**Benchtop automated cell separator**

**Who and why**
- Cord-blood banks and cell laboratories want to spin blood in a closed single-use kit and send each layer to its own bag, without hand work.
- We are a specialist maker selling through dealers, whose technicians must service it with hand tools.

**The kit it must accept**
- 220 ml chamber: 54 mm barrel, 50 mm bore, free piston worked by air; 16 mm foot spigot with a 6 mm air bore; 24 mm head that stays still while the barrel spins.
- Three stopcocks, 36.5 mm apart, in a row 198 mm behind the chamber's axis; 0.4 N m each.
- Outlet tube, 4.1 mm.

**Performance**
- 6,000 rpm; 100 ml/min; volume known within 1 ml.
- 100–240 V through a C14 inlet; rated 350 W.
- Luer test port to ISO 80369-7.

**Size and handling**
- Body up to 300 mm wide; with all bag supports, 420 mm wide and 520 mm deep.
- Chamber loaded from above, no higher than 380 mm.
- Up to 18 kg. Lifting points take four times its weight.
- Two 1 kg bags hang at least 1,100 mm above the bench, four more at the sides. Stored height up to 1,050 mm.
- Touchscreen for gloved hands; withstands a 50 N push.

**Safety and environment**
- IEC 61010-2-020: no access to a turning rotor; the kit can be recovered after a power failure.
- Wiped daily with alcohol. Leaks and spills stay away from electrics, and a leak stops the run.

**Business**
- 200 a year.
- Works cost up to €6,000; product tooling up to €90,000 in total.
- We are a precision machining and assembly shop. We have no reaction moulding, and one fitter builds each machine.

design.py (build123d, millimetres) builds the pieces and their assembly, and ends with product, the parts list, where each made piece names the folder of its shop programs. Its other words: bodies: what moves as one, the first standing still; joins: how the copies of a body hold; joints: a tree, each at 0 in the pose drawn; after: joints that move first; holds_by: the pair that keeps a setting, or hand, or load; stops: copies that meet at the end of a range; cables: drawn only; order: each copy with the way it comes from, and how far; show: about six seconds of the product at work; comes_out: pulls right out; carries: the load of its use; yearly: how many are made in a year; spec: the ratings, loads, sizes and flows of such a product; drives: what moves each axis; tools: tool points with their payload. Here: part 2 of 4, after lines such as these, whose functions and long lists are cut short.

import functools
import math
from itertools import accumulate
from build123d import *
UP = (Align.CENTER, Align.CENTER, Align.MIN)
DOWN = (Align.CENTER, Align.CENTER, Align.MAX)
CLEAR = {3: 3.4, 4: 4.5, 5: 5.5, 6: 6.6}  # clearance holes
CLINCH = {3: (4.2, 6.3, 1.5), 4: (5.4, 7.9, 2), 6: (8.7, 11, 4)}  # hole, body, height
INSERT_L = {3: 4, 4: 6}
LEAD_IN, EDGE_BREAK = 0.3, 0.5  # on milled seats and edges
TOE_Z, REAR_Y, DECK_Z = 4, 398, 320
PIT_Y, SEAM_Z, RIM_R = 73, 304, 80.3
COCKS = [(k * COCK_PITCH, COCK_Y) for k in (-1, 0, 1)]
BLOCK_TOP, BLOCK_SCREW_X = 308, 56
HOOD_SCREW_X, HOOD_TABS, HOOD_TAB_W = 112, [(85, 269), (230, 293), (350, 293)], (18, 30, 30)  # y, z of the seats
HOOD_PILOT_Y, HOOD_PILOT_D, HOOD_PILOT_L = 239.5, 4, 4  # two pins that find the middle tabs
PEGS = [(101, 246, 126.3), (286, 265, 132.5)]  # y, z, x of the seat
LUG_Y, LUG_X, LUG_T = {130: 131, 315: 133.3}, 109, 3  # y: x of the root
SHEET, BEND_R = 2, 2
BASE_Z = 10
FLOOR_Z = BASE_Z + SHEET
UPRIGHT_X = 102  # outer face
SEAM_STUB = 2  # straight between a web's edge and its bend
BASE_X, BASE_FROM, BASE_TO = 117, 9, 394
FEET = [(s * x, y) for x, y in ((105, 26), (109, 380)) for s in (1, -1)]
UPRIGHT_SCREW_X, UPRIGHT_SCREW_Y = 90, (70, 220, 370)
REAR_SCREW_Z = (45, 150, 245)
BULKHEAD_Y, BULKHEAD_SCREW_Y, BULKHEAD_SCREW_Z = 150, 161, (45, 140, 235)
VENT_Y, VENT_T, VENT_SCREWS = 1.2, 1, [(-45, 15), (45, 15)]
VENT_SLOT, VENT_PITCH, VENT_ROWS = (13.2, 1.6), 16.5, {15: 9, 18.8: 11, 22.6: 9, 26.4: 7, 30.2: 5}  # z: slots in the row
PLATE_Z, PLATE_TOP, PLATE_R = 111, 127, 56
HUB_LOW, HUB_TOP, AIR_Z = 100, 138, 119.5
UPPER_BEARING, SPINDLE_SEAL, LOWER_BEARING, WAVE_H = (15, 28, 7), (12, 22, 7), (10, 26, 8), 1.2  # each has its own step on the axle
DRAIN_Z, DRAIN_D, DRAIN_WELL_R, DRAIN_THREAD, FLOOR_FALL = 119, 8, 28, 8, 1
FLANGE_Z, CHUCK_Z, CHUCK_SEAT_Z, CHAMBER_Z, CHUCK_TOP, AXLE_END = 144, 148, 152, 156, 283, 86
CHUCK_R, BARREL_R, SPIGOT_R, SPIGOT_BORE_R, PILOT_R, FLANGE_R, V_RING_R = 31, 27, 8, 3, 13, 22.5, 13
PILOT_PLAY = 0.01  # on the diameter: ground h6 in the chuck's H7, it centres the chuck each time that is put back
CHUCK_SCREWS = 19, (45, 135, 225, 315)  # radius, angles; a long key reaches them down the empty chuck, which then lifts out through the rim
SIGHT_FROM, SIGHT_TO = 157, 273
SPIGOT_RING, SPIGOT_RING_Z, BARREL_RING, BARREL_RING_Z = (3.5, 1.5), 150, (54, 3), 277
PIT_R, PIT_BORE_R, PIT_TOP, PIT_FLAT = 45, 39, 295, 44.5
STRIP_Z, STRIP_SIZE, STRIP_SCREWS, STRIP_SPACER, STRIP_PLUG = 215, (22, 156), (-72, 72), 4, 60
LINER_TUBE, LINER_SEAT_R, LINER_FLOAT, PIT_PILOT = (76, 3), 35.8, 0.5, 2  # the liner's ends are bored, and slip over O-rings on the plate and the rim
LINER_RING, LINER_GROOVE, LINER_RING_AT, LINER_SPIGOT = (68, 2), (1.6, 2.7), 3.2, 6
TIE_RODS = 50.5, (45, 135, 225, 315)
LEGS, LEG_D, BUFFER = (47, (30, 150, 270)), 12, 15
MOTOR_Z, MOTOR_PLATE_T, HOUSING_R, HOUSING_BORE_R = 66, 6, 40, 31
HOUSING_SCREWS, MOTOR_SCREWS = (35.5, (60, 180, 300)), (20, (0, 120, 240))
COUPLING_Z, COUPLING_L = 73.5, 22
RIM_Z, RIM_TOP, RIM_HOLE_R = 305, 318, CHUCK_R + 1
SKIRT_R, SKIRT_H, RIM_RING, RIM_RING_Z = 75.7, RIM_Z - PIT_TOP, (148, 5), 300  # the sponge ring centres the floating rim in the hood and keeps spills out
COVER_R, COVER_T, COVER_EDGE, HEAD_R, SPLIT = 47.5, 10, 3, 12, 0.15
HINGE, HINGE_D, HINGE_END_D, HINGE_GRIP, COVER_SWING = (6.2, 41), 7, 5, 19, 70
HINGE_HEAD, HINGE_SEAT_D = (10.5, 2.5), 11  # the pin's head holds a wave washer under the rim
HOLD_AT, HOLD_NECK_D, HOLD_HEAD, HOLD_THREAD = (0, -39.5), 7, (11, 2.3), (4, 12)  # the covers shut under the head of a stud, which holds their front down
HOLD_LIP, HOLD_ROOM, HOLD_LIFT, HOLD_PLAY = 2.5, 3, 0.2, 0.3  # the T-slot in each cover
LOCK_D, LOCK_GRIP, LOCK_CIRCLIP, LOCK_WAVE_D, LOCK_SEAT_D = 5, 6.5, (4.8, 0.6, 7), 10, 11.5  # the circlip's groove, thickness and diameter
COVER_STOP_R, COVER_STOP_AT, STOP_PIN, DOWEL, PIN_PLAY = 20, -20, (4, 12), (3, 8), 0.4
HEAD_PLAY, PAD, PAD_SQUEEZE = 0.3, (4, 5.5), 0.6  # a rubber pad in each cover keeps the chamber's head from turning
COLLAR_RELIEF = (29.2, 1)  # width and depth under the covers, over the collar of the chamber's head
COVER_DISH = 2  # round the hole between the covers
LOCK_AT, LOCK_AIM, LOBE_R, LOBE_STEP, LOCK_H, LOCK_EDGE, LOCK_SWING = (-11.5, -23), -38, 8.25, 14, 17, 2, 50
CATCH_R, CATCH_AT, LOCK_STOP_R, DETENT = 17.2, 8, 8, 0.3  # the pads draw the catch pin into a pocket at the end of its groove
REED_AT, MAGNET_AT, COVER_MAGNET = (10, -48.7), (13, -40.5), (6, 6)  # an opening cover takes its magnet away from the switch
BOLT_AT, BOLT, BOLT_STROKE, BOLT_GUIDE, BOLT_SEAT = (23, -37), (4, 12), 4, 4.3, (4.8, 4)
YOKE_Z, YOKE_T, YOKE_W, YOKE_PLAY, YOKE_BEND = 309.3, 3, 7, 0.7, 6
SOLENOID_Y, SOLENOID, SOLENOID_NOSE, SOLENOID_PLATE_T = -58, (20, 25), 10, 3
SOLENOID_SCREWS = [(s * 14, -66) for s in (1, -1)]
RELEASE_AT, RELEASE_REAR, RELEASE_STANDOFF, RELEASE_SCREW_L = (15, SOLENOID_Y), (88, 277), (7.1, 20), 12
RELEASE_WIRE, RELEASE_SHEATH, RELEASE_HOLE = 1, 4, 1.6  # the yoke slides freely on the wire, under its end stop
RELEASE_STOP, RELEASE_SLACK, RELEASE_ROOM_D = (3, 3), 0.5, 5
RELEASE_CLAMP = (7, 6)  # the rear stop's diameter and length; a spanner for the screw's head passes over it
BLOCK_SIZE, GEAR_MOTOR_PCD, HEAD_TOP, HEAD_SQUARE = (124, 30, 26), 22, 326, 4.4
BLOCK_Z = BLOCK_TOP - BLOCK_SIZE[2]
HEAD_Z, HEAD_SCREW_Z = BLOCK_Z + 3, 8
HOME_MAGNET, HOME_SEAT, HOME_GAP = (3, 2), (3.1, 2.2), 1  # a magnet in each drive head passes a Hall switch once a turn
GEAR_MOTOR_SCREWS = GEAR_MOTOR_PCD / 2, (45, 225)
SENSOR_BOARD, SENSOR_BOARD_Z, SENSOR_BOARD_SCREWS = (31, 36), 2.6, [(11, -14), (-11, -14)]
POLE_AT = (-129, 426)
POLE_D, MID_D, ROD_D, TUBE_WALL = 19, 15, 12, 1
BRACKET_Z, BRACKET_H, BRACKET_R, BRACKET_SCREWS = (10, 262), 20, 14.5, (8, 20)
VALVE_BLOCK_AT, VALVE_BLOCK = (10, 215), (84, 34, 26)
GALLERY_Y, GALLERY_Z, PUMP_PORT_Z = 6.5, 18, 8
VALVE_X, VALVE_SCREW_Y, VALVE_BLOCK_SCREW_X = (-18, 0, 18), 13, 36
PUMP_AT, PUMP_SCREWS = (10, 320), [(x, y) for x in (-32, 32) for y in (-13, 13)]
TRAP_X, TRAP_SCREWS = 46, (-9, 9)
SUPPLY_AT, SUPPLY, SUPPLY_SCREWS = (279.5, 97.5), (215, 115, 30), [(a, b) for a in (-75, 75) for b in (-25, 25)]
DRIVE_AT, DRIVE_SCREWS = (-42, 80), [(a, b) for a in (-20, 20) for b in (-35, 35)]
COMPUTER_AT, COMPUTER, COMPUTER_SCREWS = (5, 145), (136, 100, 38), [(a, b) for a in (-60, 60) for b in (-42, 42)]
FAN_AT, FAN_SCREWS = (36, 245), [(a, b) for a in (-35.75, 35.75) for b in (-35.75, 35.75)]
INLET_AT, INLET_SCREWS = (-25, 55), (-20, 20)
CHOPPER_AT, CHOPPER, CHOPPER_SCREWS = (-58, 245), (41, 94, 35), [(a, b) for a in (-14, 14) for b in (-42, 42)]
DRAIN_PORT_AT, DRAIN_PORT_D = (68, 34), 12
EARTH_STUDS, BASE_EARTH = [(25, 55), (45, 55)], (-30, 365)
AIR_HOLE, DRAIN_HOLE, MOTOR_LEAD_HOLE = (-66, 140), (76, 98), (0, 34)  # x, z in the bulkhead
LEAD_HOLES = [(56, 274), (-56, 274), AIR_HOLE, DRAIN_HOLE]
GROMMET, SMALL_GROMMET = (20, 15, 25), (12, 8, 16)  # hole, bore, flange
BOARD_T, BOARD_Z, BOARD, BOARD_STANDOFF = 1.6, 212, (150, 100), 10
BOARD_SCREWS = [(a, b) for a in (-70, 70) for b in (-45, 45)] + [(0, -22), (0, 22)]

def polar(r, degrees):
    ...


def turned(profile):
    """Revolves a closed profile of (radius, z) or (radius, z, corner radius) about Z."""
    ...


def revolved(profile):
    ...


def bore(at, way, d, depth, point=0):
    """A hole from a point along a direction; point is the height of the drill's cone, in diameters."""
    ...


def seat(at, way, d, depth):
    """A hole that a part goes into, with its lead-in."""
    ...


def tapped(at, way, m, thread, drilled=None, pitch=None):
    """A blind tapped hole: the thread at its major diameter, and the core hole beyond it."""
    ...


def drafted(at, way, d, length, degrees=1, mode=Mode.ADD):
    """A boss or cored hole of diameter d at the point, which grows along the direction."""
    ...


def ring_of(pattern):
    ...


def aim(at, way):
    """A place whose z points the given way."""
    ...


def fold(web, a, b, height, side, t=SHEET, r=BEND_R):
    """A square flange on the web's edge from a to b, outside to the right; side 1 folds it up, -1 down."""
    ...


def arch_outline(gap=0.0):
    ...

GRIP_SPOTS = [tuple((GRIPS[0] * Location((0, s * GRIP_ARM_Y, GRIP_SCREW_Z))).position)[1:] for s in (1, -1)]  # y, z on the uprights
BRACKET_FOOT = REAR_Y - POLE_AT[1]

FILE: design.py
def bracket_outline():
    with BuildSketch() as outline:
        Circle(BRACKET_R)
        Polygon((2.5, BRACKET_FOOT), (25.5, BRACKET_FOOT), (25.5, BRACKET_FOOT + 12), polar(BRACKET_R, 30), polar(BRACKET_R, 215), align=None)
    return outline.sketch


def make_pole_bracket():
    with BuildPart() as bracket:
        extrude(bracket_outline(), BRACKET_H)
        chamfer(bracket.edges().group_by(Axis.Z)[-1], EDGE_BREAK)
        seat((0, 0, BRACKET_H), (0, 0, -1), POLE_D + 0.2, BRACKET_H)
        bore((0, 0, BRACKET_H / 2), (0, 1, 0), 4, BRACKET_R + 1)  # M4
        for x in BRACKET_SCREWS:
            tapped((x, BRACKET_FOOT, BRACKET_H / 2), (0, 1, 0), 4, 8)
    return bracket.part


# ---------------------------------------------------------------- vent

REAR_IN = REAR_Y - SHEET
FOLDED = SEAM_STUB + BEND_R + SHEET  # from a web's edge to its flange's outer face
LUG_SPOTS = [(s * LUG_X, y) for y in LUG_Y for s in (1, -1)]
UPRIGHT_SPOTS = [(s * UPRIGHT_SCREW_X, y) for y in UPRIGHT_SCREW_Y for s in (1, -1)]
BUFFER_SPOTS = [(x, PIT_Y + y) for x, y in ring_of(LEGS)]
PUMP_SPOTS = [(PUMP_AT[0] + x, PUMP_AT[1] + y) for x, y in PUMP_SCREWS]
VALVE_BLOCK_SPOTS = [(VALVE_BLOCK_AT[0] + s * VALVE_BLOCK_SCREW_X, VALVE_BLOCK_AT[1]) for s in (1, -1)]
BASE_NUT_SPOTS = FEET + VENT_SCREWS + LUG_SPOTS


def about(centre, spots):
    return [(centre[0] + a, centre[1] + b) for a, b in spots]


def holes(spots, d):
    with Locations(list(spots)):
        Circle(d / 2, mode=Mode.SUBTRACT)


def cut_out(x0, y0, x1, y1, radius):
    with Locations(((x0 + x1) / 2, (y0 + y1) / 2)):
        RectangleRounded(x1 - x0, y1 - y0, radius, mode=Mode.SUBTRACT)


def make_base():
    with BuildPart() as base:
        with BuildSketch():
            with Locations((0, (BASE_FROM + BASE_TO) / 2)):
                RectangleRounded(2 * BASE_X, BASE_TO - BASE_FROM, 8)
            holes(BASE_NUT_SPOTS + VALVE_BLOCK_SPOTS, CLINCH[4][0])
            holes(UPRIGHT_SPOTS + BUFFER_SPOTS + PUMP_SPOTS, CLEAR[4])
            holes([BASE_EARTH], 4)
            holes([(0, PIT_Y + 45), (-40, PIT_Y - 30), (40, PIT_Y - 30)], 6)  # drains
            with Locations([(s * BASE_X, y) for y, z in HOOD_TABS for s in (1, -1)]):
                SlotOverall(20, 11, mode=Mode.SUBTRACT)  # a driver passes here to the hood's screws
        extrude(amount=SHEET)
    return base.part


VENT_WEB = Plane((0, VENT_T, 0), x_dir=(1, 0, 0), z_dir=(0, -1, 0))


def make_vent():
    foot = BASE_Z + 1 + SEAM_STUB
    with BuildPart() as vent:
        with BuildSketch(VENT_WEB):
            add(arch_outline(0.6))
            Polygon((-91, foot), (91, foot), (121, foot + 30), (-121, foot + 30), align=None, mode=Mode.INTERSECT)
            for z, count in VENT_ROWS.items():
                with Locations((0, z)):
                    with GridLocations(VENT_PITCH, 0, count, 1):
                        SlotOverall(*VENT_SLOT, mode=Mode.SUBTRACT)
        extrude(amount=VENT_T)
        fold(VENT_WEB, (-88, foot), (88, foot), 20, -1, VENT_T, 1)
        for x, y in VENT_SCREWS:
            bore((x, y - VENT_Y, 0), (0, 0, 1), CLEAR[4], BASE_Z + 1)
    return vent.part


def upright_web(hand):
    return Plane((-SHEET if hand > 0 else 0, 0, 0), x_dir=(0, 1, 0), z_dir=(1, 0, 0))


def upright(hand):
    """The right (1) or left (-1) side frame, about its outer face; the left one carries the supply."""
    web = upright_web(hand)
    low, rear = FLOOR_Z + FOLDED, REAR_IN - FOLDED
    (y0, z0), (y1, z1), (y2, z2) = [(y, z - FOLDED) for y, z in HOOD_TABS]
    with BuildPart() as frame:
        with BuildSketch(web):
            Polygon((52, low), (rear, low), (rear, z2), (y1 - 25, z1), (y0 + 45, z0), (52, z0), align=None)
            cut_out(70, 45, 136, 222, 10)
            cut_out(182, 170 if hand < 0 else 50, 368, 242, 10)
            holes([(y, z) for y, z, x in PEGS], CLINCH[6][0])
            holes(GRIP_SPOTS, CLINCH[4][0])
            holes([(BULKHEAD_SCREW_Y, z) for z in BULKHEAD_SCREW_Z], CLEAR[4])
            if hand < 0:
                holes(about(SUPPLY_AT, SUPPLY_SCREWS), CLEAR[4])
        extrude(amount=SHEET)
        fold(web, (56, low), (rear - 8, low), 20, -hand)
        fold(web, (rear, low + 14), (rear, z2 - 28), 20, -hand)
        for (y, z), width in zip(HOOD_TABS, HOOD_TAB_W):
            fold(web, (y + width / 2, z - FOLDED), (y - width / 2, z - FOLDED), 17.5, hand)
            bore((hand * (HOOD_SCREW_X - UPRIGHT_X), y, z), (0, 0, -1), CLEAR[4] + 0.5, SHEET)
        with BuildSketch(Plane.XY.offset(HOOD_TABS[1][1])):  # the hood's pilots: a hole on the right, a slot on the left
            with Locations((hand * (HOOD_SCREW_X - UPRIGHT_X), HOOD_PILOT_Y)):
                if hand > 0:
                    Circle(HOOD_PILOT_D / 2 + 0.15)
                else:
                    SlotOverall(HOOD_PILOT_D + 2, HOOD_PILOT_D + 0.3)
        extrude(amount=-SHEET, mode=Mode.SUBTRACT)
        x = hand * (UPRIGHT_SCREW_X - UPRIGHT_X)
        for y in UPRIGHT_SCREW_Y:
            bore((x, y, FLOOR_Z), (0, 0, 1), CLINCH[4][0], SHEET)
        for z in REAR_SCREW_Z:
            bore((x, REAR_IN, z), (0, -1, 0), CLINCH[4][0], SHEET)
    return frame.part


def make_right_upright():
    return upright(1)


def make_left_upright():
    return upright(-1)


WALL_WEB = Plane((0, 0, 0), x_dir=(1, 0, 0), z_dir=(0, -1, 0))  # cross walls, about their rear face
BOARD_SPOTS = about((0, BOARD_Z), BOARD_SCREWS)
TRAP_SPOTS = [(TRAP_X + x, AIR_Z + 7) for x in TRAP_SCREWS]


def make_bulkhead():
    half = UPRIGHT_X - SHEET - FOLDED
    with BuildPart() as wall:
        with BuildSketch(WALL_WEB):
            with Locations((0, 154)):
                RectangleRounded(2 * half, 272, 2)
            holes(BOARD_SPOTS, CLINCH[3][0])
            holes(about(DRIVE_AT, DRIVE_SCREWS) + TRAP_SPOTS, CLEAR[3])
            holes(LEAD_HOLES, GROMMET[0])
            holes([MOTOR_LEAD_HOLE], SMALL_GROMMET[0])
            with Locations((50, 45)):
                with GridLocations(0, 9, 1, 4):
                    SlotOverall(70, 5, mode=Mode.SUBTRACT)  # cooling air
        extrude(amount=SHEET)
        fold(WALL_WEB, (half, 26), (half, 252), 21, -1)
        fold(WALL_WEB, (-half, 252), (-half, 26), 21, -1)
        for z in BULKHEAD_SCREW_Z:
            bore((-UPRIGHT_X, BULKHEAD_SCREW_Y - BULKHEAD_Y, z), (1, 0, 0), CLINCH[4][0], 2 * UPRIGHT_X)
    return wall.part


REAR_SPOTS = [(s * UPRIGHT_SCREW_X, z) for z in REAR_SCREW_Z for s in (1, -1)]
BRACKET_SPOTS = [(POLE_AT[0] + x, z + BRACKET_H / 2) for z in BRACKET_Z for x in BRACKET_SCREWS]
INLET_SPOTS = [(INLET_AT[0], INLET_AT[1] + z) for z in INLET_SCREWS]


def make_rear_panel():
    with BuildPart() as panel:
        with BuildSketch(WALL_WEB):
            with Locations((0, 151.5)):
                RectangleRounded(253.5, 292, 2)
            holes(REAR_SPOTS + BRACKET_SPOTS + about(COMPUTER_AT, COMPUTER_SCREWS) + about(FAN_AT, FAN_SCREWS), CLEAR[4])
            holes(INLET_SPOTS, CLINCH[3][0])
            holes(EARTH_STUDS, 4)
            holes(about(CHOPPER_AT, CHOPPER_SCREWS), CLEAR[3])
            holes([DRAIN_PORT_AT], DRAIN_PORT_D + 0.3)
            holes([RELEASE_REAR], RELEASE_STANDOFF[0])
            cut_out(INLET_AT[0] - 23.75, INLET_AT[1] - 13.75, INLET_AT[0] + 23.75, INLET_AT[1] + 13.75, 1.5)
            cut_out(COMPUTER_AT[0] - 48, COMPUTER_AT[1] - 12, COMPUTER_AT[0] + 48, COMPUTER_AT[1] + 12, 2)
            for k in range(-5, 6):  # fan grille
                with Locations((FAN_AT[0], FAN_AT[1] + 6.5 * k)):
                    SlotOverall(round(2 * math.sqrt(37 ** 2 - (6.5 * k) ** 2)), 4, mode=Mode.SUBTRACT)
        extrude(amount=SHEET)
    return panel.part


# ---------------------------------------------------------------- centrifuge

def above(datum, profile):
    return [(p[0], round(p[1] - datum, 3), *p[2:]) for p in profile]


def liner_spigot(root, way, play):
    """The outline of a spigot in the liner's end, with its O-ring's groove, from the pit housing's pilot up (1) or down (-1)."""
    r, floor, pilot = LINER_SEAT_R - 0.1, LINER_SEAT_R - LINER_GROOVE[0], PIT_BORE_R - play
    a, b = (LINER_RING_AT + s * LINER_GROOVE[1] / 2 for s in (-1, 1))
    steps = [(pilot, -PIT_PILOT), (pilot, -0.5), (pilot - 0.5, 0), (r, 0), (r, a), (floor, a), (floor, b), (r, b), (r, LINER_SPIGOT - 0.5), (r - 0.5, LINER_SPIGOT)]
    return [(radius, root + way * z) for radius, z in steps]


LINER_Z, LINER_TOP = PLATE_TOP + PIT_PILOT, PIT_TOP - PIT_PILOT
PIT_FLOOR = LINER_Z + LINER_SPIGOT + FLOOR_FALL  # at the hub; it falls outward, to the ring that the well drains
TOP_SEAT_R, SEAL_R, SEAT_R = UPPER_BEARING[1] / 2 + 0.015, SPINDLE_SEAL[1] / 2, LOWER_BEARING[1] / 2  # both outer rings slide in; the upper is then bonded
UPPER_BEARING_Z, LAND, WAVE_TOP = HUB_TOP - UPPER_BEARING[2], 3, HUB_LOW + LOWER_BEARING[2] + WAVE_H
SUPPORT_PLATE = above(PLATE_Z, [
    (SEAT_R + 0.5, HUB_LOW), (19, HUB_LOW), (19, PLATE_Z - 2), (HOUSING_BORE_R - 0.5, PLATE_Z - 2), (HOUSING_BORE_R - 0.03, PLATE_Z - 1.5), (HOUSING_BORE_R - 0.03, PLATE_Z),
    (PLATE_R - 0.5, PLATE_Z), (PLATE_R, PLATE_Z + 0.5), (PLATE_R, PLATE_TOP - 0.5), (PLATE_R - 0.5, PLATE_TOP), *liner_spigot(LINER_Z, 1, 0.04),
    (19, PIT_FLOOR), (19, HUB_TOP), (TOP_SEAT_R + 0.5, HUB_TOP), (TOP_SEAT_R, HUB_TOP - 0.5), (TOP_SEAT_R, UPPER_BEARING_Z),
    (SEAL_R + 0.4, UPPER_BEARING_Z), (SEAL_R, UPPER_BEARING_Z - 0.7), (SEAL_R, AIR_Z + LAND), (9, AIR_Z + LAND), (9, AIR_Z - LAND), (SEAL_R, AIR_Z - LAND),
    (SEAL_R, WAVE_TOP + 0.7), (SEAL_R + 0.4, WAVE_TOP), (SEAT_R, WAVE_TOP), (SEAT_R, HUB_LOW + 0.5)])
AIR_FACE = PLATE_R - 1


def make_support_plate():
    with BuildPart() as plate:
        turned(SUPPORT_PLATE)
        with Locations((0, AIR_FACE, 0)):
            Box(40, 5, 40, align=(Align.CENTER, Align.MIN, Align.CENTER), mode=Mode.SUBTRACT)  # seat of the air fitting
        bore((0, AIR_FACE, AIR_Z - PLATE_Z), (0, -1, 0), 5, 6)
        bore((0, AIR_FACE, AIR_Z - PLATE_Z), (0, -1, 0), 4.2, AIR_FACE - 5)
        with Locations((AIR_FACE, 0, 0)):
            Box(5, 40, 40, align=(Align.MIN, Align.CENTER, Align.CENTER), mode=Mode.SUBTRACT)  # seat of the drain fitting
        tapped((AIR_FACE, 0, DRAIN_Z - PLATE_Z), (-1, 0, 0), 10, DRAIN_THREAD, DRAIN_THREAD + 2, 1)
        bore((AIR_FACE, 0, DRAIN_Z - PLATE_Z), (-1, 0, 0), DRAIN_D, AIR_FACE - DRAIN_WELL_R + 4, 0.18)
        bore((DRAIN_WELL_R, 0, PIT_FLOOR - PLATE_Z), (0, 0, -1), DRAIN_D - 0.5, PIT_FLOOR - DRAIN_Z)  # the well in the pit's floor
        for x, y in ring_of(LEGS):
            bore((x, y, 0), (0, 0, 1), 6, PLATE_TOP - PLATE_Z)
        for x, y in ring_of(HOUSING_SCREWS):
            tapped((x, y, 0), (0, 0, 1), 4, 11)
        for x, y in ring_of(TIE_RODS):
            bore((x, y, 0), (0, 0, 1), CLEAR[4], PLATE_TOP - PLATE_Z)
    return plate.part


SOCKET_Z, TAIL_R, TAIL_FLAT, TAIL_FLAT_L = CHAMBER_Z - 12.5, 4, 3.5, 9
RING_GROOVE, GRIP_GROOVE = (1.2, 2), (2.5, 4)  # depth from the chamber's wall and width, for the spigot's seal and the barrel's grip
AIR_WAY_R, STEM_SHANK, STEM_TOP = 2, 8, CHAMBER_Z - 3
LOW_R, JOURNAL_R, TOP_R, CLIP_GROOVE_R = LOWER_BEARING[0] / 2, SPINDLE_SEAL[0] / 2, UPPER_BEARING[0] / 2, 4.8
AXLE = above(FLANGE_Z, [
    (0, AXLE_END), (TAIL_R - 0.5, AXLE_END), (TAIL_R, AXLE_END + 0.5), (TAIL_R, AXLE_END + 10), (LOW_R - 0.6, AXLE_END + 10), (LOW_R, AXLE_END + 11.5),
    (LOW_R, HUB_LOW - 1.1), (CLIP_GROOVE_R, HUB_LOW - 1.1), (CLIP_GROOVE_R, HUB_LOW), (LOW_R, HUB_LOW), (LOW_R, WAVE_TOP - 1), (JOURNAL_R, WAVE_TOP + 1),
    (JOURNAL_R, UPPER_BEARING_Z - 1), (TOP_R - 0.4, UPPER_BEARING_Z - 1), (TOP_R, UPPER_BEARING_Z), (TOP_R, HUB_TOP), (9, HUB_TOP), (9, HUB_TOP + 1),
    (V_RING_R - 0.5, HUB_TOP + 1), (V_RING_R, HUB_TOP + 1.5), (V_RING_R, FLANGE_Z), (FLANGE_R - 0.4, FLANGE_Z), (FLANGE_R, FLANGE_Z + 0.4), (FLANGE_R, CHUCK_Z),
    (PILOT_R - PILOT_PLAY / 2, CHUCK_Z), (PILOT_R - PILOT_PLAY / 2, CHAMBER_Z - 1), (PILOT_R - 0.5, CHAMBER_Z - 0.3), (SPIGOT_R + 0.6, CHAMBER_Z - 0.3), (SPIGOT_R + 0.1, CHAMBER_Z - 1.3),
    (SPIGOT_R + 0.1, SOCKET_Z), (AIR_WAY_R, SOCKET_Z), (AIR_WAY_R, AIR_Z - 2), (0, AIR_Z - 2.73)])


def make_axle():
    with BuildPart() as axle:
        turned(AXLE)
        bore((0, 0, AIR_Z - FLANGE_Z), (1, 0, 0), 3, JOURNAL_R + 1)
        drafted((JOURNAL_R - 0.4, 0, AIR_Z - FLANGE_Z), (1, 0, 0), 3, 1, 45, Mode.SUBTRACT)  # the seal's lips pass over it
        with Locations((TAIL_FLAT, 0, AXLE_END - FLANGE_Z)):
            Box(2, 10, TAIL_FLAT_L, align=(Align.MIN, Align.CENTER, Align.MIN), mode=Mode.SUBTRACT)
        for x, y in ring_of(CHUCK_SCREWS):
            bore((x, y, 0), (0, 0, 1), 3, CHUCK_Z - FLANGE_Z)  # M3
    return axle.part


STEM_BORE_R, STEM_BODY_R, STEM_SHANK_R, STEM_GROOVE_R = 1.1, SPIGOT_BORE_R - 0.1, AIR_WAY_R - 0.025, SPIGOT_BORE_R - RING_GROOVE[0]
AIR_STEM = above(SOCKET_Z, [
    (STEM_BORE_R, SOCKET_Z - STEM_SHANK), (AIR_WAY_R - 0.3, SOCKET_Z - STEM_SHANK), (STEM_SHANK_R, SOCKET_Z - STEM_SHANK + 1), (STEM_SHANK_R, SOCKET_Z), (STEM_BODY_R, SOCKET_Z),
    (STEM_BODY_R, SPIGOT_RING_Z - RING_GROOVE[1] / 2), (STEM_GROOVE_R, SPIGOT_RING_Z - RING_GROOVE[1] / 2), (STEM_GROOVE_R, SPIGOT_RING_Z + RING_GROOVE[1] / 2),
    (STEM_BODY_R, SPIGOT_RING_Z + RING_GROOVE[1] / 2), (STEM_BODY_R, STEM_TOP - 1), (STEM_BODY_R - 0.5, STEM_TOP), (STEM_BORE_R, STEM_TOP)])


def make_air_stem():
    """It seals inside the spigot's 6 mm bore, so the air lifts the chamber with 5 N at most, against 14 N or more of the two rings' grip."""
    return revolved(AIR_STEM)


CUP_R, SIGHT_W = BARREL_R + 0.15, 8
CHUCK = above(CHUCK_Z, [
    (PILOT_R + 0.4, CHUCK_Z), (CHUCK_R - 1, CHUCK_Z), (CHUCK_R, CHUCK_Z + 1), (CHUCK_R, CHUCK_TOP - 0.5), (CHUCK_R - 0.5, CHUCK_TOP), (CUP_R + 0.8, CHUCK_TOP), (CUP_R, CHUCK_TOP - 2),
    (CUP_R, BARREL_RING_Z + GRIP_GROOVE[1] / 2), (BARREL_R + GRIP_GROOVE[0], BARREL_RING_Z + GRIP_GROOVE[1] / 2), (BARREL_R + GRIP_GROOVE[0], BARREL_RING_Z - GRIP_GROOVE[1] / 2),
    (CUP_R, BARREL_RING_Z - GRIP_GROOVE[1] / 2), (CUP_R, CHAMBER_Z), (FLANGE_R, CHAMBER_Z), (FLANGE_R, CHUCK_SEAT_Z), (PILOT_R, CHUCK_SEAT_Z), (PILOT_R, CHUCK_Z + 0.4)])


def make_chuck():
    with BuildPart() as chuck:
        turned(CHUCK)
        with BuildSketch(Plane.YZ):
            with Locations((0, (SIGHT_FROM + SIGHT_TO) / 2 - CHUCK_Z)):
                SlotOverall(SIGHT_TO - SIGHT_FROM, SIGHT_W, rotation=90)
        extrude(amount=CHUCK_R + 1, both=True, mode=Mode.SUBTRACT)
        for x, y in ring_of(CHUCK_SCREWS):
            bore((x, y, 0), (0, 0, 1), CLEAR[3], CHUCK_SEAT_Z - CHUCK_Z)
    return chuck.part


def sleeve(bore_r, outer_r, length, c=0.4):
    return [(bore_r + c, 0), (outer_r - c, 0), (outer_r, c), (outer_r, length - c), (outer_r - c, length), (bore_r + c, length), (bore_r, length - c), (bore_r, c)]


PIT_HOUSING = sleeve(PIT_BORE_R, PIT_R, PIT_TOP - PLATE_TOP)
LINER_L, LINER_R, LINER_BORE_R = LINER_TOP - LINER_FLOAT - LINER_Z, LINER_TUBE[0] / 2, LINER_TUBE[0] / 2 - LINER_TUBE[1]
LINER_END = [(LINER_BORE_R, LINER_SPIGOT + 2), (LINER_SEAT_R, LINER_SPIGOT + 0.5), (LINER_SEAT_R, 1.3), (LINER_SEAT_R + 0.5, 0), (LINER_R, 0)]
PIT_LINER = [*LINER_END, *[(r, LINER_L - z) for r, z in LINER_END[::-1]]]
PIT_SLOT, PIT_WINDOW = (118, 8), (120, 24)


def make_pit_housing():
    mid = STRIP_Z - PLATE_TOP
    with BuildPart() as pit:
        turned(PIT_HOUSING)
        with Locations((PIT_FLAT + 2, 0, mid), (-PIT_FLAT - 2, 0, mid)):
            Box(4, 30, 200, mode=Mode.SUBTRACT)  # flats for the optical strips
        with BuildSketch(Plane.YZ):
            with Locations((0, mid)):
                SlotOverall(*PIT_SLOT, rotation=90)
            with Locations([(0, mid + z) for z in STRIP_SCREWS]):
                Circle(1.5)
        extrude(amount=PIT_R, both=True, mode=Mode.SUBTRACT)
        with BuildSketch(Plane.XZ):
            with Locations((0, mid)):
                SlotOverall(*PIT_WINDOW, rotation=90)
        extrude(amount=PIT_R + 1, mode=Mode.SUBTRACT)
    return pit.part


def make_pit_liner():
    """The wet wall of the pit, sealed to floor and rim: the window, the light slots and all holes in the rim lie outside it."""
    return revolved(PIT_LINER)


HOUSING_Z = MOTOR_Z + MOTOR_PLATE_T
SPACER_HOUSING = sleeve(HOUSING_BORE_R, HOUSING_R, PLATE_Z - HOUSING_Z)
COUPLING_SCREW_Z = (COUPLING_Z + 5, COUPLING_Z + COUPLING_L - 5)


def make_spacer_housing():
    with BuildPart() as housing:
        turned(SPACER_HOUSING)
        for x, y in ring_of(HOUSING_SCREWS):
            bore((x, y, 0), (0, 0, 1), CLEAR[4], PLATE_Z - HOUSING_Z)
        for z in COUPLING_SCREW_Z:
            bore((0, 0, z - HOUSING_Z), (1, 0, 0), 8, HOUSING_R + 1)  # a key reaches the coupling here
    return housing.part


MOTOR_PLATE = [(12.9, 0), (HOUSING_R - 0.4, 0), (HOUSING_R, 0.4), (HOUSING_R, MOTOR_PLATE_T), (HOUSING_BORE_R - 0.03, MOTOR_PLATE_T), (HOUSING_BORE_R - 0.03, MOTOR_PLATE_T + 1.5),
               (HOUSING_BORE_R - 0.5, MOTOR_PLATE_T + 2), (12.52, MOTOR_PLATE_T + 2), (12.52, 0.4)]


def make_motor_plate():
    with BuildPart() as plate:
        turned(MOTOR_PLATE)
        for x, y in ring_of(HOUSING_SCREWS) + ring_of(MOTOR_SCREWS):
            bore((x, y, 0), (0, 0, 1), CLEAR[4], MOTOR_PLATE_T + 2)
    return plate.part


LEG_Z = FLOOR_Z + BUFFER
LEG_L, LEG_STUD, LEG_THREAD = PLATE_Z - LEG_Z, 12, 12
LEG = [(0, 0), (LEG_D / 2 - 0.5, 0), (LEG_D / 2, 0.5), (LEG_D / 2, LEG_L), (2.3, LEG_L), (2.3, LEG_L + 2), (3, LEG_L + 2), (3, LEG_L + LEG_STUD - 0.7), (2.3, LEG_L + LEG_STUD), (0, LEG_L + LEG_STUD)]


def make_leg():
    with BuildPart() as leg:
        turned(LEG)
        tapped((0, 0, 0), (0, 0, 1), 4, LEG_THREAD)
        bore((-LEG_D, 0, LEG_L / 2), (1, 0, 0), 4, 2 * LEG_D)  # for a tommy bar
    return leg.part


# ---------------------------------------------------------------- rim, covers and lock

RIM_T, RING_SEAT = RIM_TOP - RIM_Z, (RIM_RING_Z - RIM_Z - 3, RIM_RING_Z - RIM_Z + 3)
RIM = [(SKIRT_R - 1, -SKIRT_H), (SKIRT_R, 1 - SKIRT_H), (SKIRT_R, RING_SEAT[0]), (RIM_RING[0] / 2, RING_SEAT[0]), (RIM_RING[0] / 2, RING_SEAT[1]), (SKIRT_R, RING_SEAT[1]),
       (SKIRT_R, 0), (RIM_R - 0.6, 0), (RIM_R, 0.6), (RIM_R, RIM_T, 3), (RIM_HOLE_R + 1, RIM_T), (RIM_HOLE_R, RIM_T - 1),
       *above(RIM_Z, [(RIM_HOLE_R, LINER_TOP - LINER_SPIGOT), *liner_spigot(LINER_TOP, -1, 0.1)[::-1]])]
HINGES = [(s * HINGE[0], HINGE[1]) for s in (1, -1)]
COVER_STOPS = [(s * (HINGE[0] + polar(COVER_STOP_R, COVER_STOP_AT)[0]), HINGE[1] + polar(COVER_STOP_R, COVER_STOP_AT)[1]) for s in (1, -1)]
LOCK_STOP = about(LOCK_AT, [polar(LOCK_STOP_R, LOCK_AIM + LOCK_SWING / 2)])[0]
CATCH = about(LOCK_AT, [polar(CATCH_R, LOCK_AIM + CATCH_AT)])[0]

REEDS, MAGNETS, BOLTS = [[(s * x, y) for s in (1, -1)] for x, y in (REED_AT, MAGNET_AT, BOLT_AT)]
PADS = [(s * (HEAD_R + PAD[0] / 2 - PAD_SQUEEZE), 0) for s in (1, -1)]
PIN_OUT, GROOVE_DEEP, PIN_SUNK, TIE_THREAD, BEARING_PLAY = 2.5, 3, 6, 12, 0.12
STOP_SEAT, DOWEL_SEAT, MAGNET_SEAT, PAD_SEAT = (3.96, STOP_PIN[1] - PIN_OUT + 0.6), (2.97, DOWEL[1] - PIN_OUT + 0.7), (COVER_MAGNET[0] + 0.1, COVER_MAGNET[1] + 0.2), (PAD[0] + 0.1, PAD[1] + COLLAR_RELIEF[1])  # diameter, depth
REED_Z, REED_L, REED_THREAD = 290, 22, 18.5
YOKE_ROOM, SOLENOID_THREAD, BOLT_GRIP = YOKE_Z + YOKE_T + 0.2 - RIM_Z + SKIRT_H, 7, 3.97
SOLENOID_Z = RIM_Z - SKIRT_H - SOLENOID_PLATE_T
RELEASE_STOP_Z = YOKE_Z + YOKE_T + RELEASE_SLACK
RELEASE_ROOM = RELEASE_STOP_Z + RELEASE_STOP[1] + 0.5 - PIT_TOP


def yoke_outline(play=0.0):
    x, y = BOLT_AT
    with BuildSketch() as outline:
        with BuildLine(mode=Mode.PRIVATE) as spine:
            FilletPolyline((-x, y), (-x, SOLENOID_Y), (x, SOLENOID_Y), (x, y), radius=YOKE_BEND)
        make_face(spine.wire().offset_2d(YOKE_W / 2 + play).edges())
    return outline.sketch


def make_yoke():
    with BuildPart() as yoke:
        extrude(yoke_outline(), YOKE_T, dir=(0, 0, 1))
        for x, y in BOLTS:
            bore((x, y, 0), (0, 0, 1), BOLT_GRIP, YOKE_T)
        bore((0, SOLENOID_Y, 0), (0, 0, 1), 3, YOKE_T)  # M3
        bore((*RELEASE_AT, 0), (0, 0, 1), RELEASE_HOLE, YOKE_T)
    return yoke.part


def solenoid_plate_outline():
    with BuildSketch() as outline:
        with Locations((0, SOLENOID_Y)):
            Polygon((-21, -13), (21, -13), (21, 5), (9, 5), (5, 8), (-5, 8), (-9, 5), (-21, 5), align=None)
        fillet(outline.vertices(), 4)
        holes(SOLENOID_SCREWS, CLEAR[3])
    return outline.sketch


def make_solenoid_plate():
    with BuildPart() as plate:
        extrude(solenoid_plate_outline(), SOLENOID_PLATE_T)
        bore((0, SOLENOID_Y, 0), (0, 0, 1), SOLENOID_NOSE, SOLENOID_PLATE_T)  # M10 x 1
        bore((*RELEASE_AT, 0), (0, 0, 1), 5, SOLENOID_PLATE_T)  # M5
    return plate.part


def make_rim():
    with BuildPart() as rim:
        turned(RIM)
        # holes
        for x, y in ring_of(TIE_RODS):
            tapped((x, y, -SKIRT_H), (0, 0, 1), 4, TIE_THREAD + 1.5)
        for x, y in HINGES:
            seat((x, y, RIM_T), (0, 0, -1), HINGE_D, HINGE_GRIP)
            bore((x, y, RIM_T - HINGE_GRIP), (0, 0, -1), HINGE_SEAT_D, SKIRT_H)
        tapped((*HOLD_AT, RIM_T), (0, 0, -1), HOLD_THREAD[0], HOLD_THREAD[1] + 1.5)
        for x, y in COVER_STOPS:
            seat((x, y, RIM_T), (0, 0, -1), *STOP_SEAT)
        for x, y in REEDS:
            tapped((x, y, -SKIRT_H), (0, 0, 1), 5, REED_THREAD)
        extrude(Pos(0, 0, -SKIRT_H) * yoke_outline(YOKE_PLAY), YOKE_ROOM, dir=(0, 0, 1), mode=Mode.SUBTRACT)
        bore((*RELEASE_AT, -SKIRT_H), (0, 0, 1), RELEASE_ROOM_D, RELEASE_ROOM)
        for x, y in BOLTS:
            bore((x, y, RIM_T), (0, 0, -1), BOLT_GUIDE, RIM_T)
        for x, y in SOLENOID_SCREWS:
            tapped((x, y, -SKIRT_H), (0, 0, 1), 3, SOLENOID_THREAD + 1.5)
    return rim.part


def arc_groove(centre, radius, start, sweep, width=DOWEL[0] + PIN_PLAY):
    """The path of a pin about a hinge."""
    with BuildSketch() as groove:
        SlotArc(Edge.make_three_point_arc(*[Vector(*about(centre, [polar(radius, start + sweep * k)])[0]) for k in (0, 0.5, 1)]), width)
    return groove.sketch


def cover_groove():
    slack = math.degrees(PIN_PLAY / 2 / COVER_STOP_R)
    return HINGE, COVER_STOP_R, COVER_STOP_AT, slack - COVER_SWING, STOP_PIN[0] + PIN_PLAY


def head_way(width):
    """The chamber's head passes out of a cover here."""
    return arc_groove(HINGE, math.hypot(*HINGE), 180 + math.degrees(math.atan2(HINGE[1], HINGE[0])), -30, width)


def cover_outline():
    with BuildSketch() as outline:
        Circle(COVER_R)
        add(head_way(2 * (HEAD_R + HEAD_PLAY)), mode=Mode.SUBTRACT)
        split(bisect_by=Plane.YZ.offset(SPLIT))
        fillet(outline.vertices().sort_by(Axis.Y)[-1], HINGE[0] - SPLIT)
    return outline.sketch


def cover_half():
    with BuildPart() as cover:
        with BuildSketch(Plane.XZ) as section:
            Rectangle(COVER_R + 0.02, COVER_T, align=Align.MIN)
            fillet(section.vertices().sort_by_distance((COVER_R, COVER_T))[0], COVER_EDGE)
        revolve(axis=Axis.Z)
        extrude(cover_outline(), COVER_T, dir=(0, 0, 1), mode=Mode.INTERSECT)
        seat((*HINGE, 0), (0, 0, 1), HINGE_END_D, PIN_SUNK + 1)
        bore((*HOLD_AT, 0), (0, 0, 1), HOLD_NECK_D + 2 * HOLD_PLAY, HOLD_LIP)
        bore((*HOLD_AT, HOLD_LIP), (0, 0, 1), HOLD_HEAD[0] + 2 * HOLD_PLAY, HOLD_ROOM)
        extrude(arc_groove(*cover_groove()), GROOVE_DEEP, dir=(0, 0, 1), mode=Mode.SUBTRACT)
        bore((*MAGNETS[0], 0), (0, 0, 1), *MAGNET_SEAT)
        bore((*PADS[0], 0), (0, 0, 1), *PAD_SEAT)
        seat((*BOLT_AT, 0), (0, 0, 1), *BOLT_SEAT)
        extrude(head_way(COLLAR_RELIEF[0]), COLLAR_RELIEF[1], dir=(0, 0, 1), mode=Mode.SUBTRACT)
        drafted((0, 0, COVER_T - COVER_DISH - 0.5), (0, 0, 1), 2 * (HEAD_R + HEAD_PLAY - 0.5), COVER_DISH + 1, 45, Mode.SUBTRACT)
    return cover.part


def make_right_cover():
    with BuildPart() as cover:
        add(cover_half())
        seat((*CATCH, COVER_T), (0, 0, -1), *DOWEL_SEAT)
    return cover.part


def make_left_cover():
    with BuildPart() as cover:
        add(mirror(cover_half(), Plane.YZ, mode=Mode.PRIVATE))
        seat((*LOCK_STOP, COVER_T), (0, 0, -1), *DOWEL_SEAT)
        seat((*LOCK_AT, COVER_T), (0, 0, -1), LOCK_D + BEARING_PLAY, COVER_T)
        bore((*LOCK_AT, 0), (0, 0, 1), LOCK_SEAT_D, COVER_T - LOCK_GRIP)
    return cover.part


def lock_outline():
    with BuildSketch() as outline:
        with Locations((0, 0), (LOBE_STEP, 0)):
            Circle(LOBE_R)
        fillet([v for v in outline.vertices() if abs(v.X - LOBE_STEP / 2) < 0.01], 4.5)
    return outline.sketch


def lock_grooves():
    slack = math.degrees(PIN_PLAY / 2 / LOCK_STOP_R)
    return [((0, 0), LOCK_STOP_R, LOCK_SWING / 2 - slack, 2 * slack - LOCK_SWING), ((0, 0), CATCH_R - DETENT / 2, CATCH_AT, -45)]


LOCK_POCKET = polar(CATCH_R + DETENT / 2, CATCH_AT)


def make_lock():
    with BuildPart() as lock:
        extrude(lock_outline(), LOCK_H)
        fillet(lock.faces().sort_by(Axis.Z)[-1].edges(), LOCK_EDGE)
        seat((0, 0, 0), (0, 0, 1), LOCK_D, PIN_SUNK + 1)
        for groove in lock_grooves():
            extrude(arc_groove(*groove), GROOVE_DEEP, dir=(0, 0, 1), mode=Mode.SUBTRACT)
        bore((*LOCK_POCKET, 0), (0, 0, 1), DOWEL[0] + PIN_PLAY, GROOVE_DEEP)
    return lock.part


WASHER_H, PIN_R, HINGE_END_R, HINGE_R = 0.5, LOCK_D / 2 + 0.012, HINGE_END_D / 2 + 0.012, HINGE_D / 2 - 0.04
CLIP_Z, HINGE_WASHER_Z = -LOCK_GRIP - WASHER_H, -HINGE_GRIP - WASHER_H
PIN_LOW, HINGE_LOW, HOLD_Z = CLIP_Z - LOCK_CIRCLIP[1], HINGE_WASHER_Z - HINGE_HEAD[1], HOLD_LIP + HOLD_LIFT
HOLD_TOP, HOLD_SLOT = HOLD_Z + HOLD_HEAD[1], (1.5, 1)
HINGE_PIN = [(0, HINGE_LOW), (HINGE_HEAD[0] / 2 - 0.4, HINGE_LOW), (HINGE_HEAD[0] / 2, HINGE_LOW + 0.4), (HINGE_HEAD[0] / 2, HINGE_WASHER_Z), (HINGE_R, HINGE_WASHER_Z), (HINGE_R, 0),
             (HINGE_END_R, 0), (HINGE_END_R, PIN_SUNK - 0.8), (HINGE_END_R - 0.3, PIN_SUNK), (0, PIN_SUNK)]
LOCK_PIN = [(0, PIN_LOW - 1.6), (PIN_R - 0.3, PIN_LOW - 1.6), (PIN_R, PIN_LOW - 1.3), (PIN_R, PIN_LOW), (LOCK_CIRCLIP[0] / 2, PIN_LOW), (LOCK_CIRCLIP[0] / 2, CLIP_Z + 0.1), (PIN_R, CLIP_Z + 0.1),
            (PIN_R, PIN_SUNK - 0.8), (PIN_R - 0.3, PIN_SUNK), (0, PIN_SUNK)]
HOLD_STUD = [(0, -HOLD_THREAD[1]), (1.5, -HOLD_THREAD[1]), (HOLD_THREAD[0] / 2, 0.5 - HOLD_THREAD[1]), (HOLD_THREAD[0] / 2, -1.5), (1.5, -1.5), (1.5, 0), (HOLD_NECK_D / 2, 0), (HOLD_NECK_D / 2, HOLD_Z),
             (HOLD_HEAD[0] / 2, HOLD_Z), (HOLD_HEAD[0] / 2, HOLD_TOP - 0.5), (HOLD_HEAD[0] / 2 - 0.5, HOLD_TOP), (0, HOLD_TOP)]


def make_hinge_pin():
    """It comes up through the rim, and is pressed into the cover as far as its shoulder."""
    return revolved(HINGE_PIN)


def make_lock_pin():
    """Pressed into the lock; a circlip holds the wave washer under the cover."""
    return revolved(LOCK_PIN)


def make_hold_down_stud():
    with BuildPart() as stud:
        turned(HOLD_STUD)
        with Locations((0, 0, HOLD_TOP)):
            Box(HOLD_HEAD[0] + 1, *HOLD_SLOT, align=DOWN, mode=Mode.SUBTRACT)
    return stud.part


# ---------------------------------------------------------------- stopcock drives and valve block

COCK_BUSH, BLOCK_ROOM, BLOCK_PILOT, BLOCK_SINK = (6, 10, 6), 15, (16.05, 2.5), 5
HOME_Z, HUB_R = HEAD_Z + HEAD_SCREW_Z, 7
GEAR_MOTOR_SPOTS = [(x + a, b) for x, y in COCKS for a, b in ring_of(GEAR_MOTOR_SCREWS)]


def block_outline(size):
    with BuildSketch() as outline:
        RectangleRounded(*size[:2], 2)
    return outline.sketch


def make_stopcock_block():
    height = BLOCK_SIZE[2]
    with BuildPart() as block:
        extrude(block_outline(BLOCK_SIZE), height)
        chamfer(block.edges().filter_by(Axis.Z, reverse=True), EDGE_BREAK)
        for x, y in COCKS:
            seat((x, 0, 0), (0, 0, 1), *BLOCK_PILOT)
            bore((x, 0, 0), (0, 0, 1), BLOCK_ROOM, height - COCK_BUSH[2])
            seat((x, 0, height), (0, 0, -1), COCK_BUSH[1], height)
            bore((x, 0, HOME_Z - BLOCK_Z), (0, 1, 0), 5, BLOCK_SIZE[1])  # M5, for the home switch
        for x, y in GEAR_MOTOR_SPOTS:
            bore((x, y, height), (0, 0, -1), CLEAR[3], height)
            bore((x, y, height), (0, 0, -1), 6, BLOCK_SINK)
        for s in (1, -1):
            bore((s * BLOCK_SCREW_X, 0, 0), (0, 0, 1), CLEAR[4], height)
            bore((s * BLOCK_SCREW_X, 0, 0), (0, 0, 1), 8, 2)
    return block.part


HEAD_L, STEM_R, SQUARE_L = HEAD_TOP - HEAD_Z, 2.98, 5
DRIVE_HEAD = [(3.3, 0), (HUB_R - 0.4, 0), (HUB_R, 0.4), (HUB_R, 16), (HUB_R - 0.5, 16.5), (STEM_R, 16.5), (STEM_R, HEAD_L - 0.5), (STEM_R - 0.5, HEAD_L), (0, HEAD_L), (0, 14), (3.01, 14), (3.01, 0.3)]


def make_drive_head():
    with BuildPart() as head:
        turned(DRIVE_HEAD)
        with BuildSketch(Plane.XY.offset(HEAD_L)):
            Rectangle(10, 10)
            Rectangle(HEAD_SQUARE, HEAD_SQUARE, mode=Mode.SUBTRACT)
        extrude(amount=-SQUARE_L, mode=Mode.SUBTRACT)
        bore((0, 0, HEAD_SCREW_Z), (1, 0, 0), 3, 8)
        bore((0, HUB_R, HEAD_SCREW_Z), (0, -1, 0), *HOME_SEAT, 0.3)
    return head.part


VALVE_PORT, VALVE_THREAD, FITTING_THREAD = 2.5, 6, 6


def make_valve_block():
    """The rear gallery leads to the chamber and the front one to the open air; each valve puts either on its middle port.
    Two middle ports lead to the pump. The third is drilled through to the chamber's gallery and the relief valve: its valve bleeds that gallery to the air, and so sets the pressure or vacuum."""
    length, width, height = VALVE_BLOCK
    with BuildPart() as block:
        extrude(block_outline(VALVE_BLOCK), height)
        chamfer(block.edges().filter_by(Axis.Z, reverse=True), EDGE_BREAK)
        for y in (GALLERY_Y, -GALLERY_Y):
            bore((-length / 2, y, GALLERY_Z), (1, 0, 0), 4.2, length)
            for s in (1, -1):
                bore((s * length / 2, y, GALLERY_Z), (-s, 0, 0), 5, FITTING_THREAD)
            for x in VALVE_X:
                bore((x, y, height), (0, 0, -1), VALVE_PORT, height - GALLERY_Z)
                tapped((x, math.copysign(VALVE_SCREW_Y, y), height), (0, 0, -1), 3, VALVE_THREAD)
        for x in VALVE_X:
            bore((x, 0, height), (0, 0, -1), VALVE_PORT, height - PUMP_PORT_Z)
            tapped((x, width / 2, PUMP_PORT_Z), (0, -1, 0), 5, FITTING_THREAD, width / 2 + 2)
        bore((VALVE_X[2], GALLERY_Y, height), (0, 0, -1), VALVE_PORT, height - PUMP_PORT_Z)
        for s in (1, -1):
            bore((s * VALVE_BLOCK_SCREW_X, 0, 0), (0, 0, 1), CLEAR[4], height)
    return block.part


# ---------------------------------------------------------------- circuit boards

def bare_board(size, spots, d=3.2):
    with BuildPart() as board:
        with BuildSketch():
            RectangleRounded(*size, 2)
            holes(spots, d)
        extrude(amount=BOARD_T)
    return board.part


def make_control_board():
    return bare_board(BOARD, BOARD_SCREWS)


def make_emitter_strip():
    return bare_board(STRIP_SIZE, [(0, y) for y in STRIP_SCREWS])


def make_receiver_strip():
    return bare_board(STRIP_SIZE, [(0, y) for y in STRIP_SCREWS])


def make_sensor_board():
    return bare_board(SENSOR_BOARD, SENSOR_BOARD_SCREWS, 2.4)


# ---------------------------------------------------------------- standard parts

SCREW_HEAD = {("ISO4762", 3): (5.5, 3, 2.5), ("ISO4762", 4): (7, 4, 3), ("ISO7380", 3): (5.7, 1.65, 2), ("ISO7380", 4): (7.6, 2.2, 2.5)}  # diameter, height, key


def key_socket(z, across, depth):
    with BuildSketch(Plane.XY.offset(z), mode=Mode.PRIVATE) as hexagon:
        RegularPolygon(across / 2, 6, major_radius=False)
    extrude(hexagon.sketch, -depth, mode=Mode.SUBTRACT)


@functools.cache
def make_screw(norm, m, length):
    d, h, key = SCREW_HEAD[norm, m]
    head = [(d / 2, 0.9 * h), (0.45 * d, h)] if norm == "ISO4762" else [(d / 2, 0.15 * h), (0.45 * d, 0.45 * h), (0.22 * d, h)]
    with BuildPart() as screw:
        turned([(0, -length), (0.38 * m, -length), (m / 2, 0.12 * m - length), (m / 2, 0), (d / 2, 0), *head, (0, h)])
        key_socket(h, key, 0.55 * h)
    return screw.part


@functools.cache
def make_set_screw(m, length):
    with BuildPart() as screw:
        turned([(0, -length), (0.38 * m, -length), (m / 2, 0.12 * m - length), (m / 2, 0), (0, 0)])
        key_socket(0, m / 2, 0.39 * m)
    return screw.part


def make_countersunk_screw():
    with BuildPart() as screw:
        turned([(0, -8), (1.15, -8), (1.5, -7.65), (1.5, -1.86), (3.36, 0), (0, 0)])
        key_socket(0, 2, 1.1)
    return screw.part


def make_tapping_screw():
    return revolved([(0, -6.5), (0.2, -6.5), (1.1, -4.8), (1.1, 0), (2.1, 0), (2.1, 1.1), (1.4, 1.8), (0, 1.8)])


@functools.cache
def make_ring(bore_d, d, height, z=0):
    return revolved([(bore_d / 2, z), (d / 2, z), (d / 2, z + height), (bore_d / 2, z + height)])


@functools.cache
def make_clinch_nut(m):
    hole, body, height = CLINCH[m]
    return revolved([(m / 2, -0.9), (hole / 2, -0.9), (hole / 2, 0), (body / 2, 0), (body / 2, height), (m / 2, height)])


def make_insert(m):
    return make_ring(m, m + 1, INSERT_L[m], -INSERT_L[m])


@functools.cache
def make_nut(m, across, height):
    with BuildPart() as nut:
        with BuildSketch():
            RegularPolygon(across / 2, 6, major_radius=False)
            Circle(m / 2, mode=Mode.SUBTRACT)
        extrude(amount=height)
    return nut.part


@functools.cache
def make_o_ring(bore_d, cord):
    with BuildPart() as ring:
        Torus((bore_d + cord) / 2, cord / 2)
    return ring.part


@functools.cache
def make_circlip(groove, t, d):
    with BuildPart() as clip:
        with BuildSketch():
            Circle(d / 2)
            with Locations((0.22 * groove + 0.6, -0.62 * groove), (-0.22 * groove - 0.6, -0.62 * groove)):
                Circle(0.1 * groove + 0.7)
            Circle(groove / 2, mode=Mode.SUBTRACT)
            Rectangle(0.1 * groove, d, align=(Align.CENTER, Align.MAX), mode=Mode.SUBTRACT)
        extrude(amount=t)
    return clip.part


def make_shaft_seal(d, outer, width):
    """Its closed face lies on z = 0."""
    r, R = d / 2, outer / 2
    return revolved([(r + 0.8, 0), (R - 0.3, 0), (R, 0.6), (R, width - 0.5), (R - 0.3, width), (R - 1.2, width), (R - 1.2, 2), (r + 2.2, 2), (r + 2.2, 0.9 * width),
                     (r + 1.2, 0.9 * width), (r, 0.72 * width), (r + 0.8, 2)])


def make_v_ring():
    """Its lip runs on z = 0. It is stretched on the axle and its lip is bent, so both are drawn a little into their seats."""
    r, top, grip = V_RING_R, FLANGE_Z - HUB_TOP, 0.3
    return revolved([(r - grip, 1.6), (r + 3.2, -0.1), (r + 4, -0.1), (r + 4, 0.5), (r + 1.4, 2), (r + 1.4, 2.4), (r + 4, 2.8), (r + 3, top), (r - grip, top)])


def make_vented_screw():
    with BuildPart() as screw:
        turned([(0.7, -RELEASE_SCREW_L), (1.9, -RELEASE_SCREW_L), (2.5, 0.6 - RELEASE_SCREW_L), (2.5, 0), (0.7, 0)])
        with BuildSketch():
            RegularPolygon(4, 6, major_radius=False)
            Circle(0.7, mode=Mode.SUBTRACT)
        extrude(amount=RELEASE_HEAD_H)
    return screw.part


def make_sheath_stop():
    r = RELEASE_SHEATH / 2 + 0.1
    with BuildPart() as stop:
        turned([(0.8, -6), (2, -6), (2.5, -5.5), (2.5, 0), (3, 0), (3, SHEATH_STOP_H), (r, SHEATH_STOP_H), (r, 4), (0.8, 4)])
        with BuildSketch():
            RegularPolygon(3.5, 6, major_radius=False)
            Circle(2.5, mode=Mode.SUBTRACT)
        extrude(amount=4)
    return stop.part


def make_wire_clamp():
    """A stop for the release wire, drawn in one with the set screw that grips it."""
    d, length = RELEASE_CLAMP
    with BuildPart() as clamp:
        add(make_ring(RELEASE_WIRE, d, length))
        bore((d / 2, 0, length / 2), (-1, 0, 0), 1.5, 1.2)  # for the key
    return clamp.part


RELEASE_HEAD_H, SHEATH_STOP_H = 3.5, 10
FOOT_SEAT, BUFFER_PLATE, BUFFER_STUD = 2.8, 1.5, 10


def make_foot():
    return revolved([(2.15, 0), (10, 0), (8.5, -10, 1), (4.5, -10), (4.5, -FOOT_SEAT), (2.15, -FOOT_SEAT)])


def make_buffer_plate():
    return revolved([(0, -BUFFER_STUD), (1.5, -BUFFER_STUD), (2, 0.5 - BUFFER_STUD), (2, 0), (BUFFER / 2 - 0.3, 0), (BUFFER / 2 - 0.3, BUFFER_PLATE), (0, BUFFER_PLATE)])


def make_buffer_rubber():
    return make_ring(0, BUFFER, BUFFER - 2 * BUFFER_PLATE, BUFFER_PLATE)


def make_grommet(hole, bore_d, flange):
    r, h, f = bore_d / 2, hole / 2, flange / 2
    return revolved([(r, 2, 0.4), (f, 2, 0.8), (f, 0), (h, 0), (h, -SHEET), (f, -SHEET), (f, -SHEET - 2, 0.8), (r, -SHEET - 2, 0.4)])


def make_cable_tie():
    with BuildPart() as tie:
        add(make_ring(7.6, 9.6, 2.5))
        slab(4.5, 4, 2.5, (0, 6, 0))
    return tie.part


def m5_fitting(profile, across):
    with BuildPart() as fitting:
        turned([(1.25, -4), (2, -4), (2.5, -3.5), (2.5, 0), *profile])
        with BuildSketch():
            RegularPolygon(across / 2, 6, major_radius=False)
            Circle(2.5, mode=Mode.SUBTRACT)
        extrude(amount=4)
    return fitting.part


FITTING_H = 16.7


def make_fitting():
    return m5_fitting([(4.9, 0), (4.9, 14), (4.3, 14.5), (2.95, 14.5), (2.95, 15.6), (4, 15.6), (4, FITTING_H), (2.1, FITTING_H), (2.1, 1.7), (1.25, 1.7)], 10)


ELBOW_H, ELBOW_L = 11, 17


def make_air_elbow():
    """Its socket points along x."""
    with BuildPart() as elbow:
        add(m5_fitting([(3.9, 0), (3.9, ELBOW_H + 4), (0, ELBOW_H + 4), (0, ELBOW_H + 1), (1.25, ELBOW_H + 1)], 8))
        with Locations(aim((2, 0, ELBOW_H), (1, 0, 0))):
            Cylinder(4.6, ELBOW_L - 2, align=UP)
        bore((ELBOW_L, 0, ELBOW_H), (-1, 0, 0), 4.2, 13)
        bore((ELBOW_L, 0, ELBOW_H), (-1, 0, 0), 2.4, ELBOW_L)
    return elbow.part


DRAIN_ELBOW_H, DRAIN_ELBOW_R, DRAIN_ELBOW_BORE, DRAIN_SUMP, BARB_L = 7, 7, 7, 16, 16
BARB_BORE = 4.5
BARB_DROP = (DRAIN_ELBOW_BORE - BARB_BORE) / 2


def barb(z):
    """The outline of a tail for hose of 6 bore, from z up."""
    return [(3, z), (3, z + BARB_L - 10), (3.5, z + BARB_L - 10), (3, z + BARB_L - 5), (3.5, z + BARB_L - 5), (2.8, z + BARB_L), (2.25, z + BARB_L)]


def make_drain_elbow():
    """Its tail points along y. Its side outlet points along x, which is down: there the first 0.4 ml of a leak stand over the sensor's prism."""
    r, h = DRAIN_ELBOW_R, DRAIN_ELBOW_H
    with BuildPart() as elbow:
        turned([(0, -6), (4.4, -6), (5, -5.4), (5, 0), (0, 0)])
        slab(r + DRAIN_SUMP, 2 * r, h + r, ((DRAIN_SUMP - r) / 2, 0, 0))
        with Locations(aim((BARB_DROP, 0, h), (0, 1, 0))):
            add(revolved([(BARB_BORE / 2, r), *barb(r)]))
        bore((0, 0, -6), (0, 0, 1), DRAIN_ELBOW_BORE, h + 10.5)
        bore((BARB_DROP, 0, h), (0, 1, 0), BARB_BORE, r + 1)
        tapped((DRAIN_SUMP, 0, h), (-1, 0, 0), 10, 7, DRAIN_SUMP - 0.5, 1)
    return elbow.part


def make_drain_port():
    """Its thread and tail point along z, into the machine."""
    r = DRAIN_PORT_D / 2
    return revolved([(4, -12), (7.5, -12), (7.5, -4), (9, -4), (9, 0), (r, 0), (r, 11.4), (r - 0.6, 12), *barb(12), (2.25, -2), (4, -2)])


def make_leak_sensor():
    """Its prism points down z."""
    return revolved([(0, -10), (4, -6), (5, -6), (5, 0), (6.5, 0), (6.5, 8), (3, 8), (3, 11), (0, 11)])


def make_silencer():
    return m5_fitting([(3.9, 0), (3.9, 4), (2.8, 13), (0, 13), (0, 10), (1.25, 10)], 8)


def make_relief_valve():
    return m5_fitting([(4.9, 0), (4.9, 17), (3, 17), (3, 22), (0, 22), (0, 8), (1.25, 8)], 10)


# ---------------------------------------------------------------- bought units

def slab(x, y, z, at=(0, 0, 0), mode=Mode.ADD):
    with Locations(at):
        Box(x, y, z, align=UP, mode=mode)


def make_spindle_motor():
    with BuildPart() as motor:
        turned([(4.1, 2), (12.5, 2), (12.5, 0), (29, 0), (30, -1), (30, -37), (29, -38), (17, -38), (17, -48), (0, -48), (0, -6), (4.1, -6)])  # the tachometer lies at its foot
        slab(22, 8, 9, (0, 32, -37))  # plug
        for x, y in ring_of(MOTOR_SCREWS):
            bore((x, y, 0), (0, 0, -1), 4, 6)
    return motor.part


def flat_shaft(d, low, top, flat, flat_length):
    with BuildPart() as shaft:
        turned([(0, low), (d / 2, low), (d / 2, top - 0.4), (d / 2 - 0.4, top), (0, top)])
        slab(2, d, flat_length, (flat + 1, 0, top - flat_length), Mode.SUBTRACT)
    return shaft.part


def make_spindle_motor_shaft():
    return flat_shaft(2 * TAIL_R, -6, 17, TAIL_FLAT, TAIL_FLAT_L)
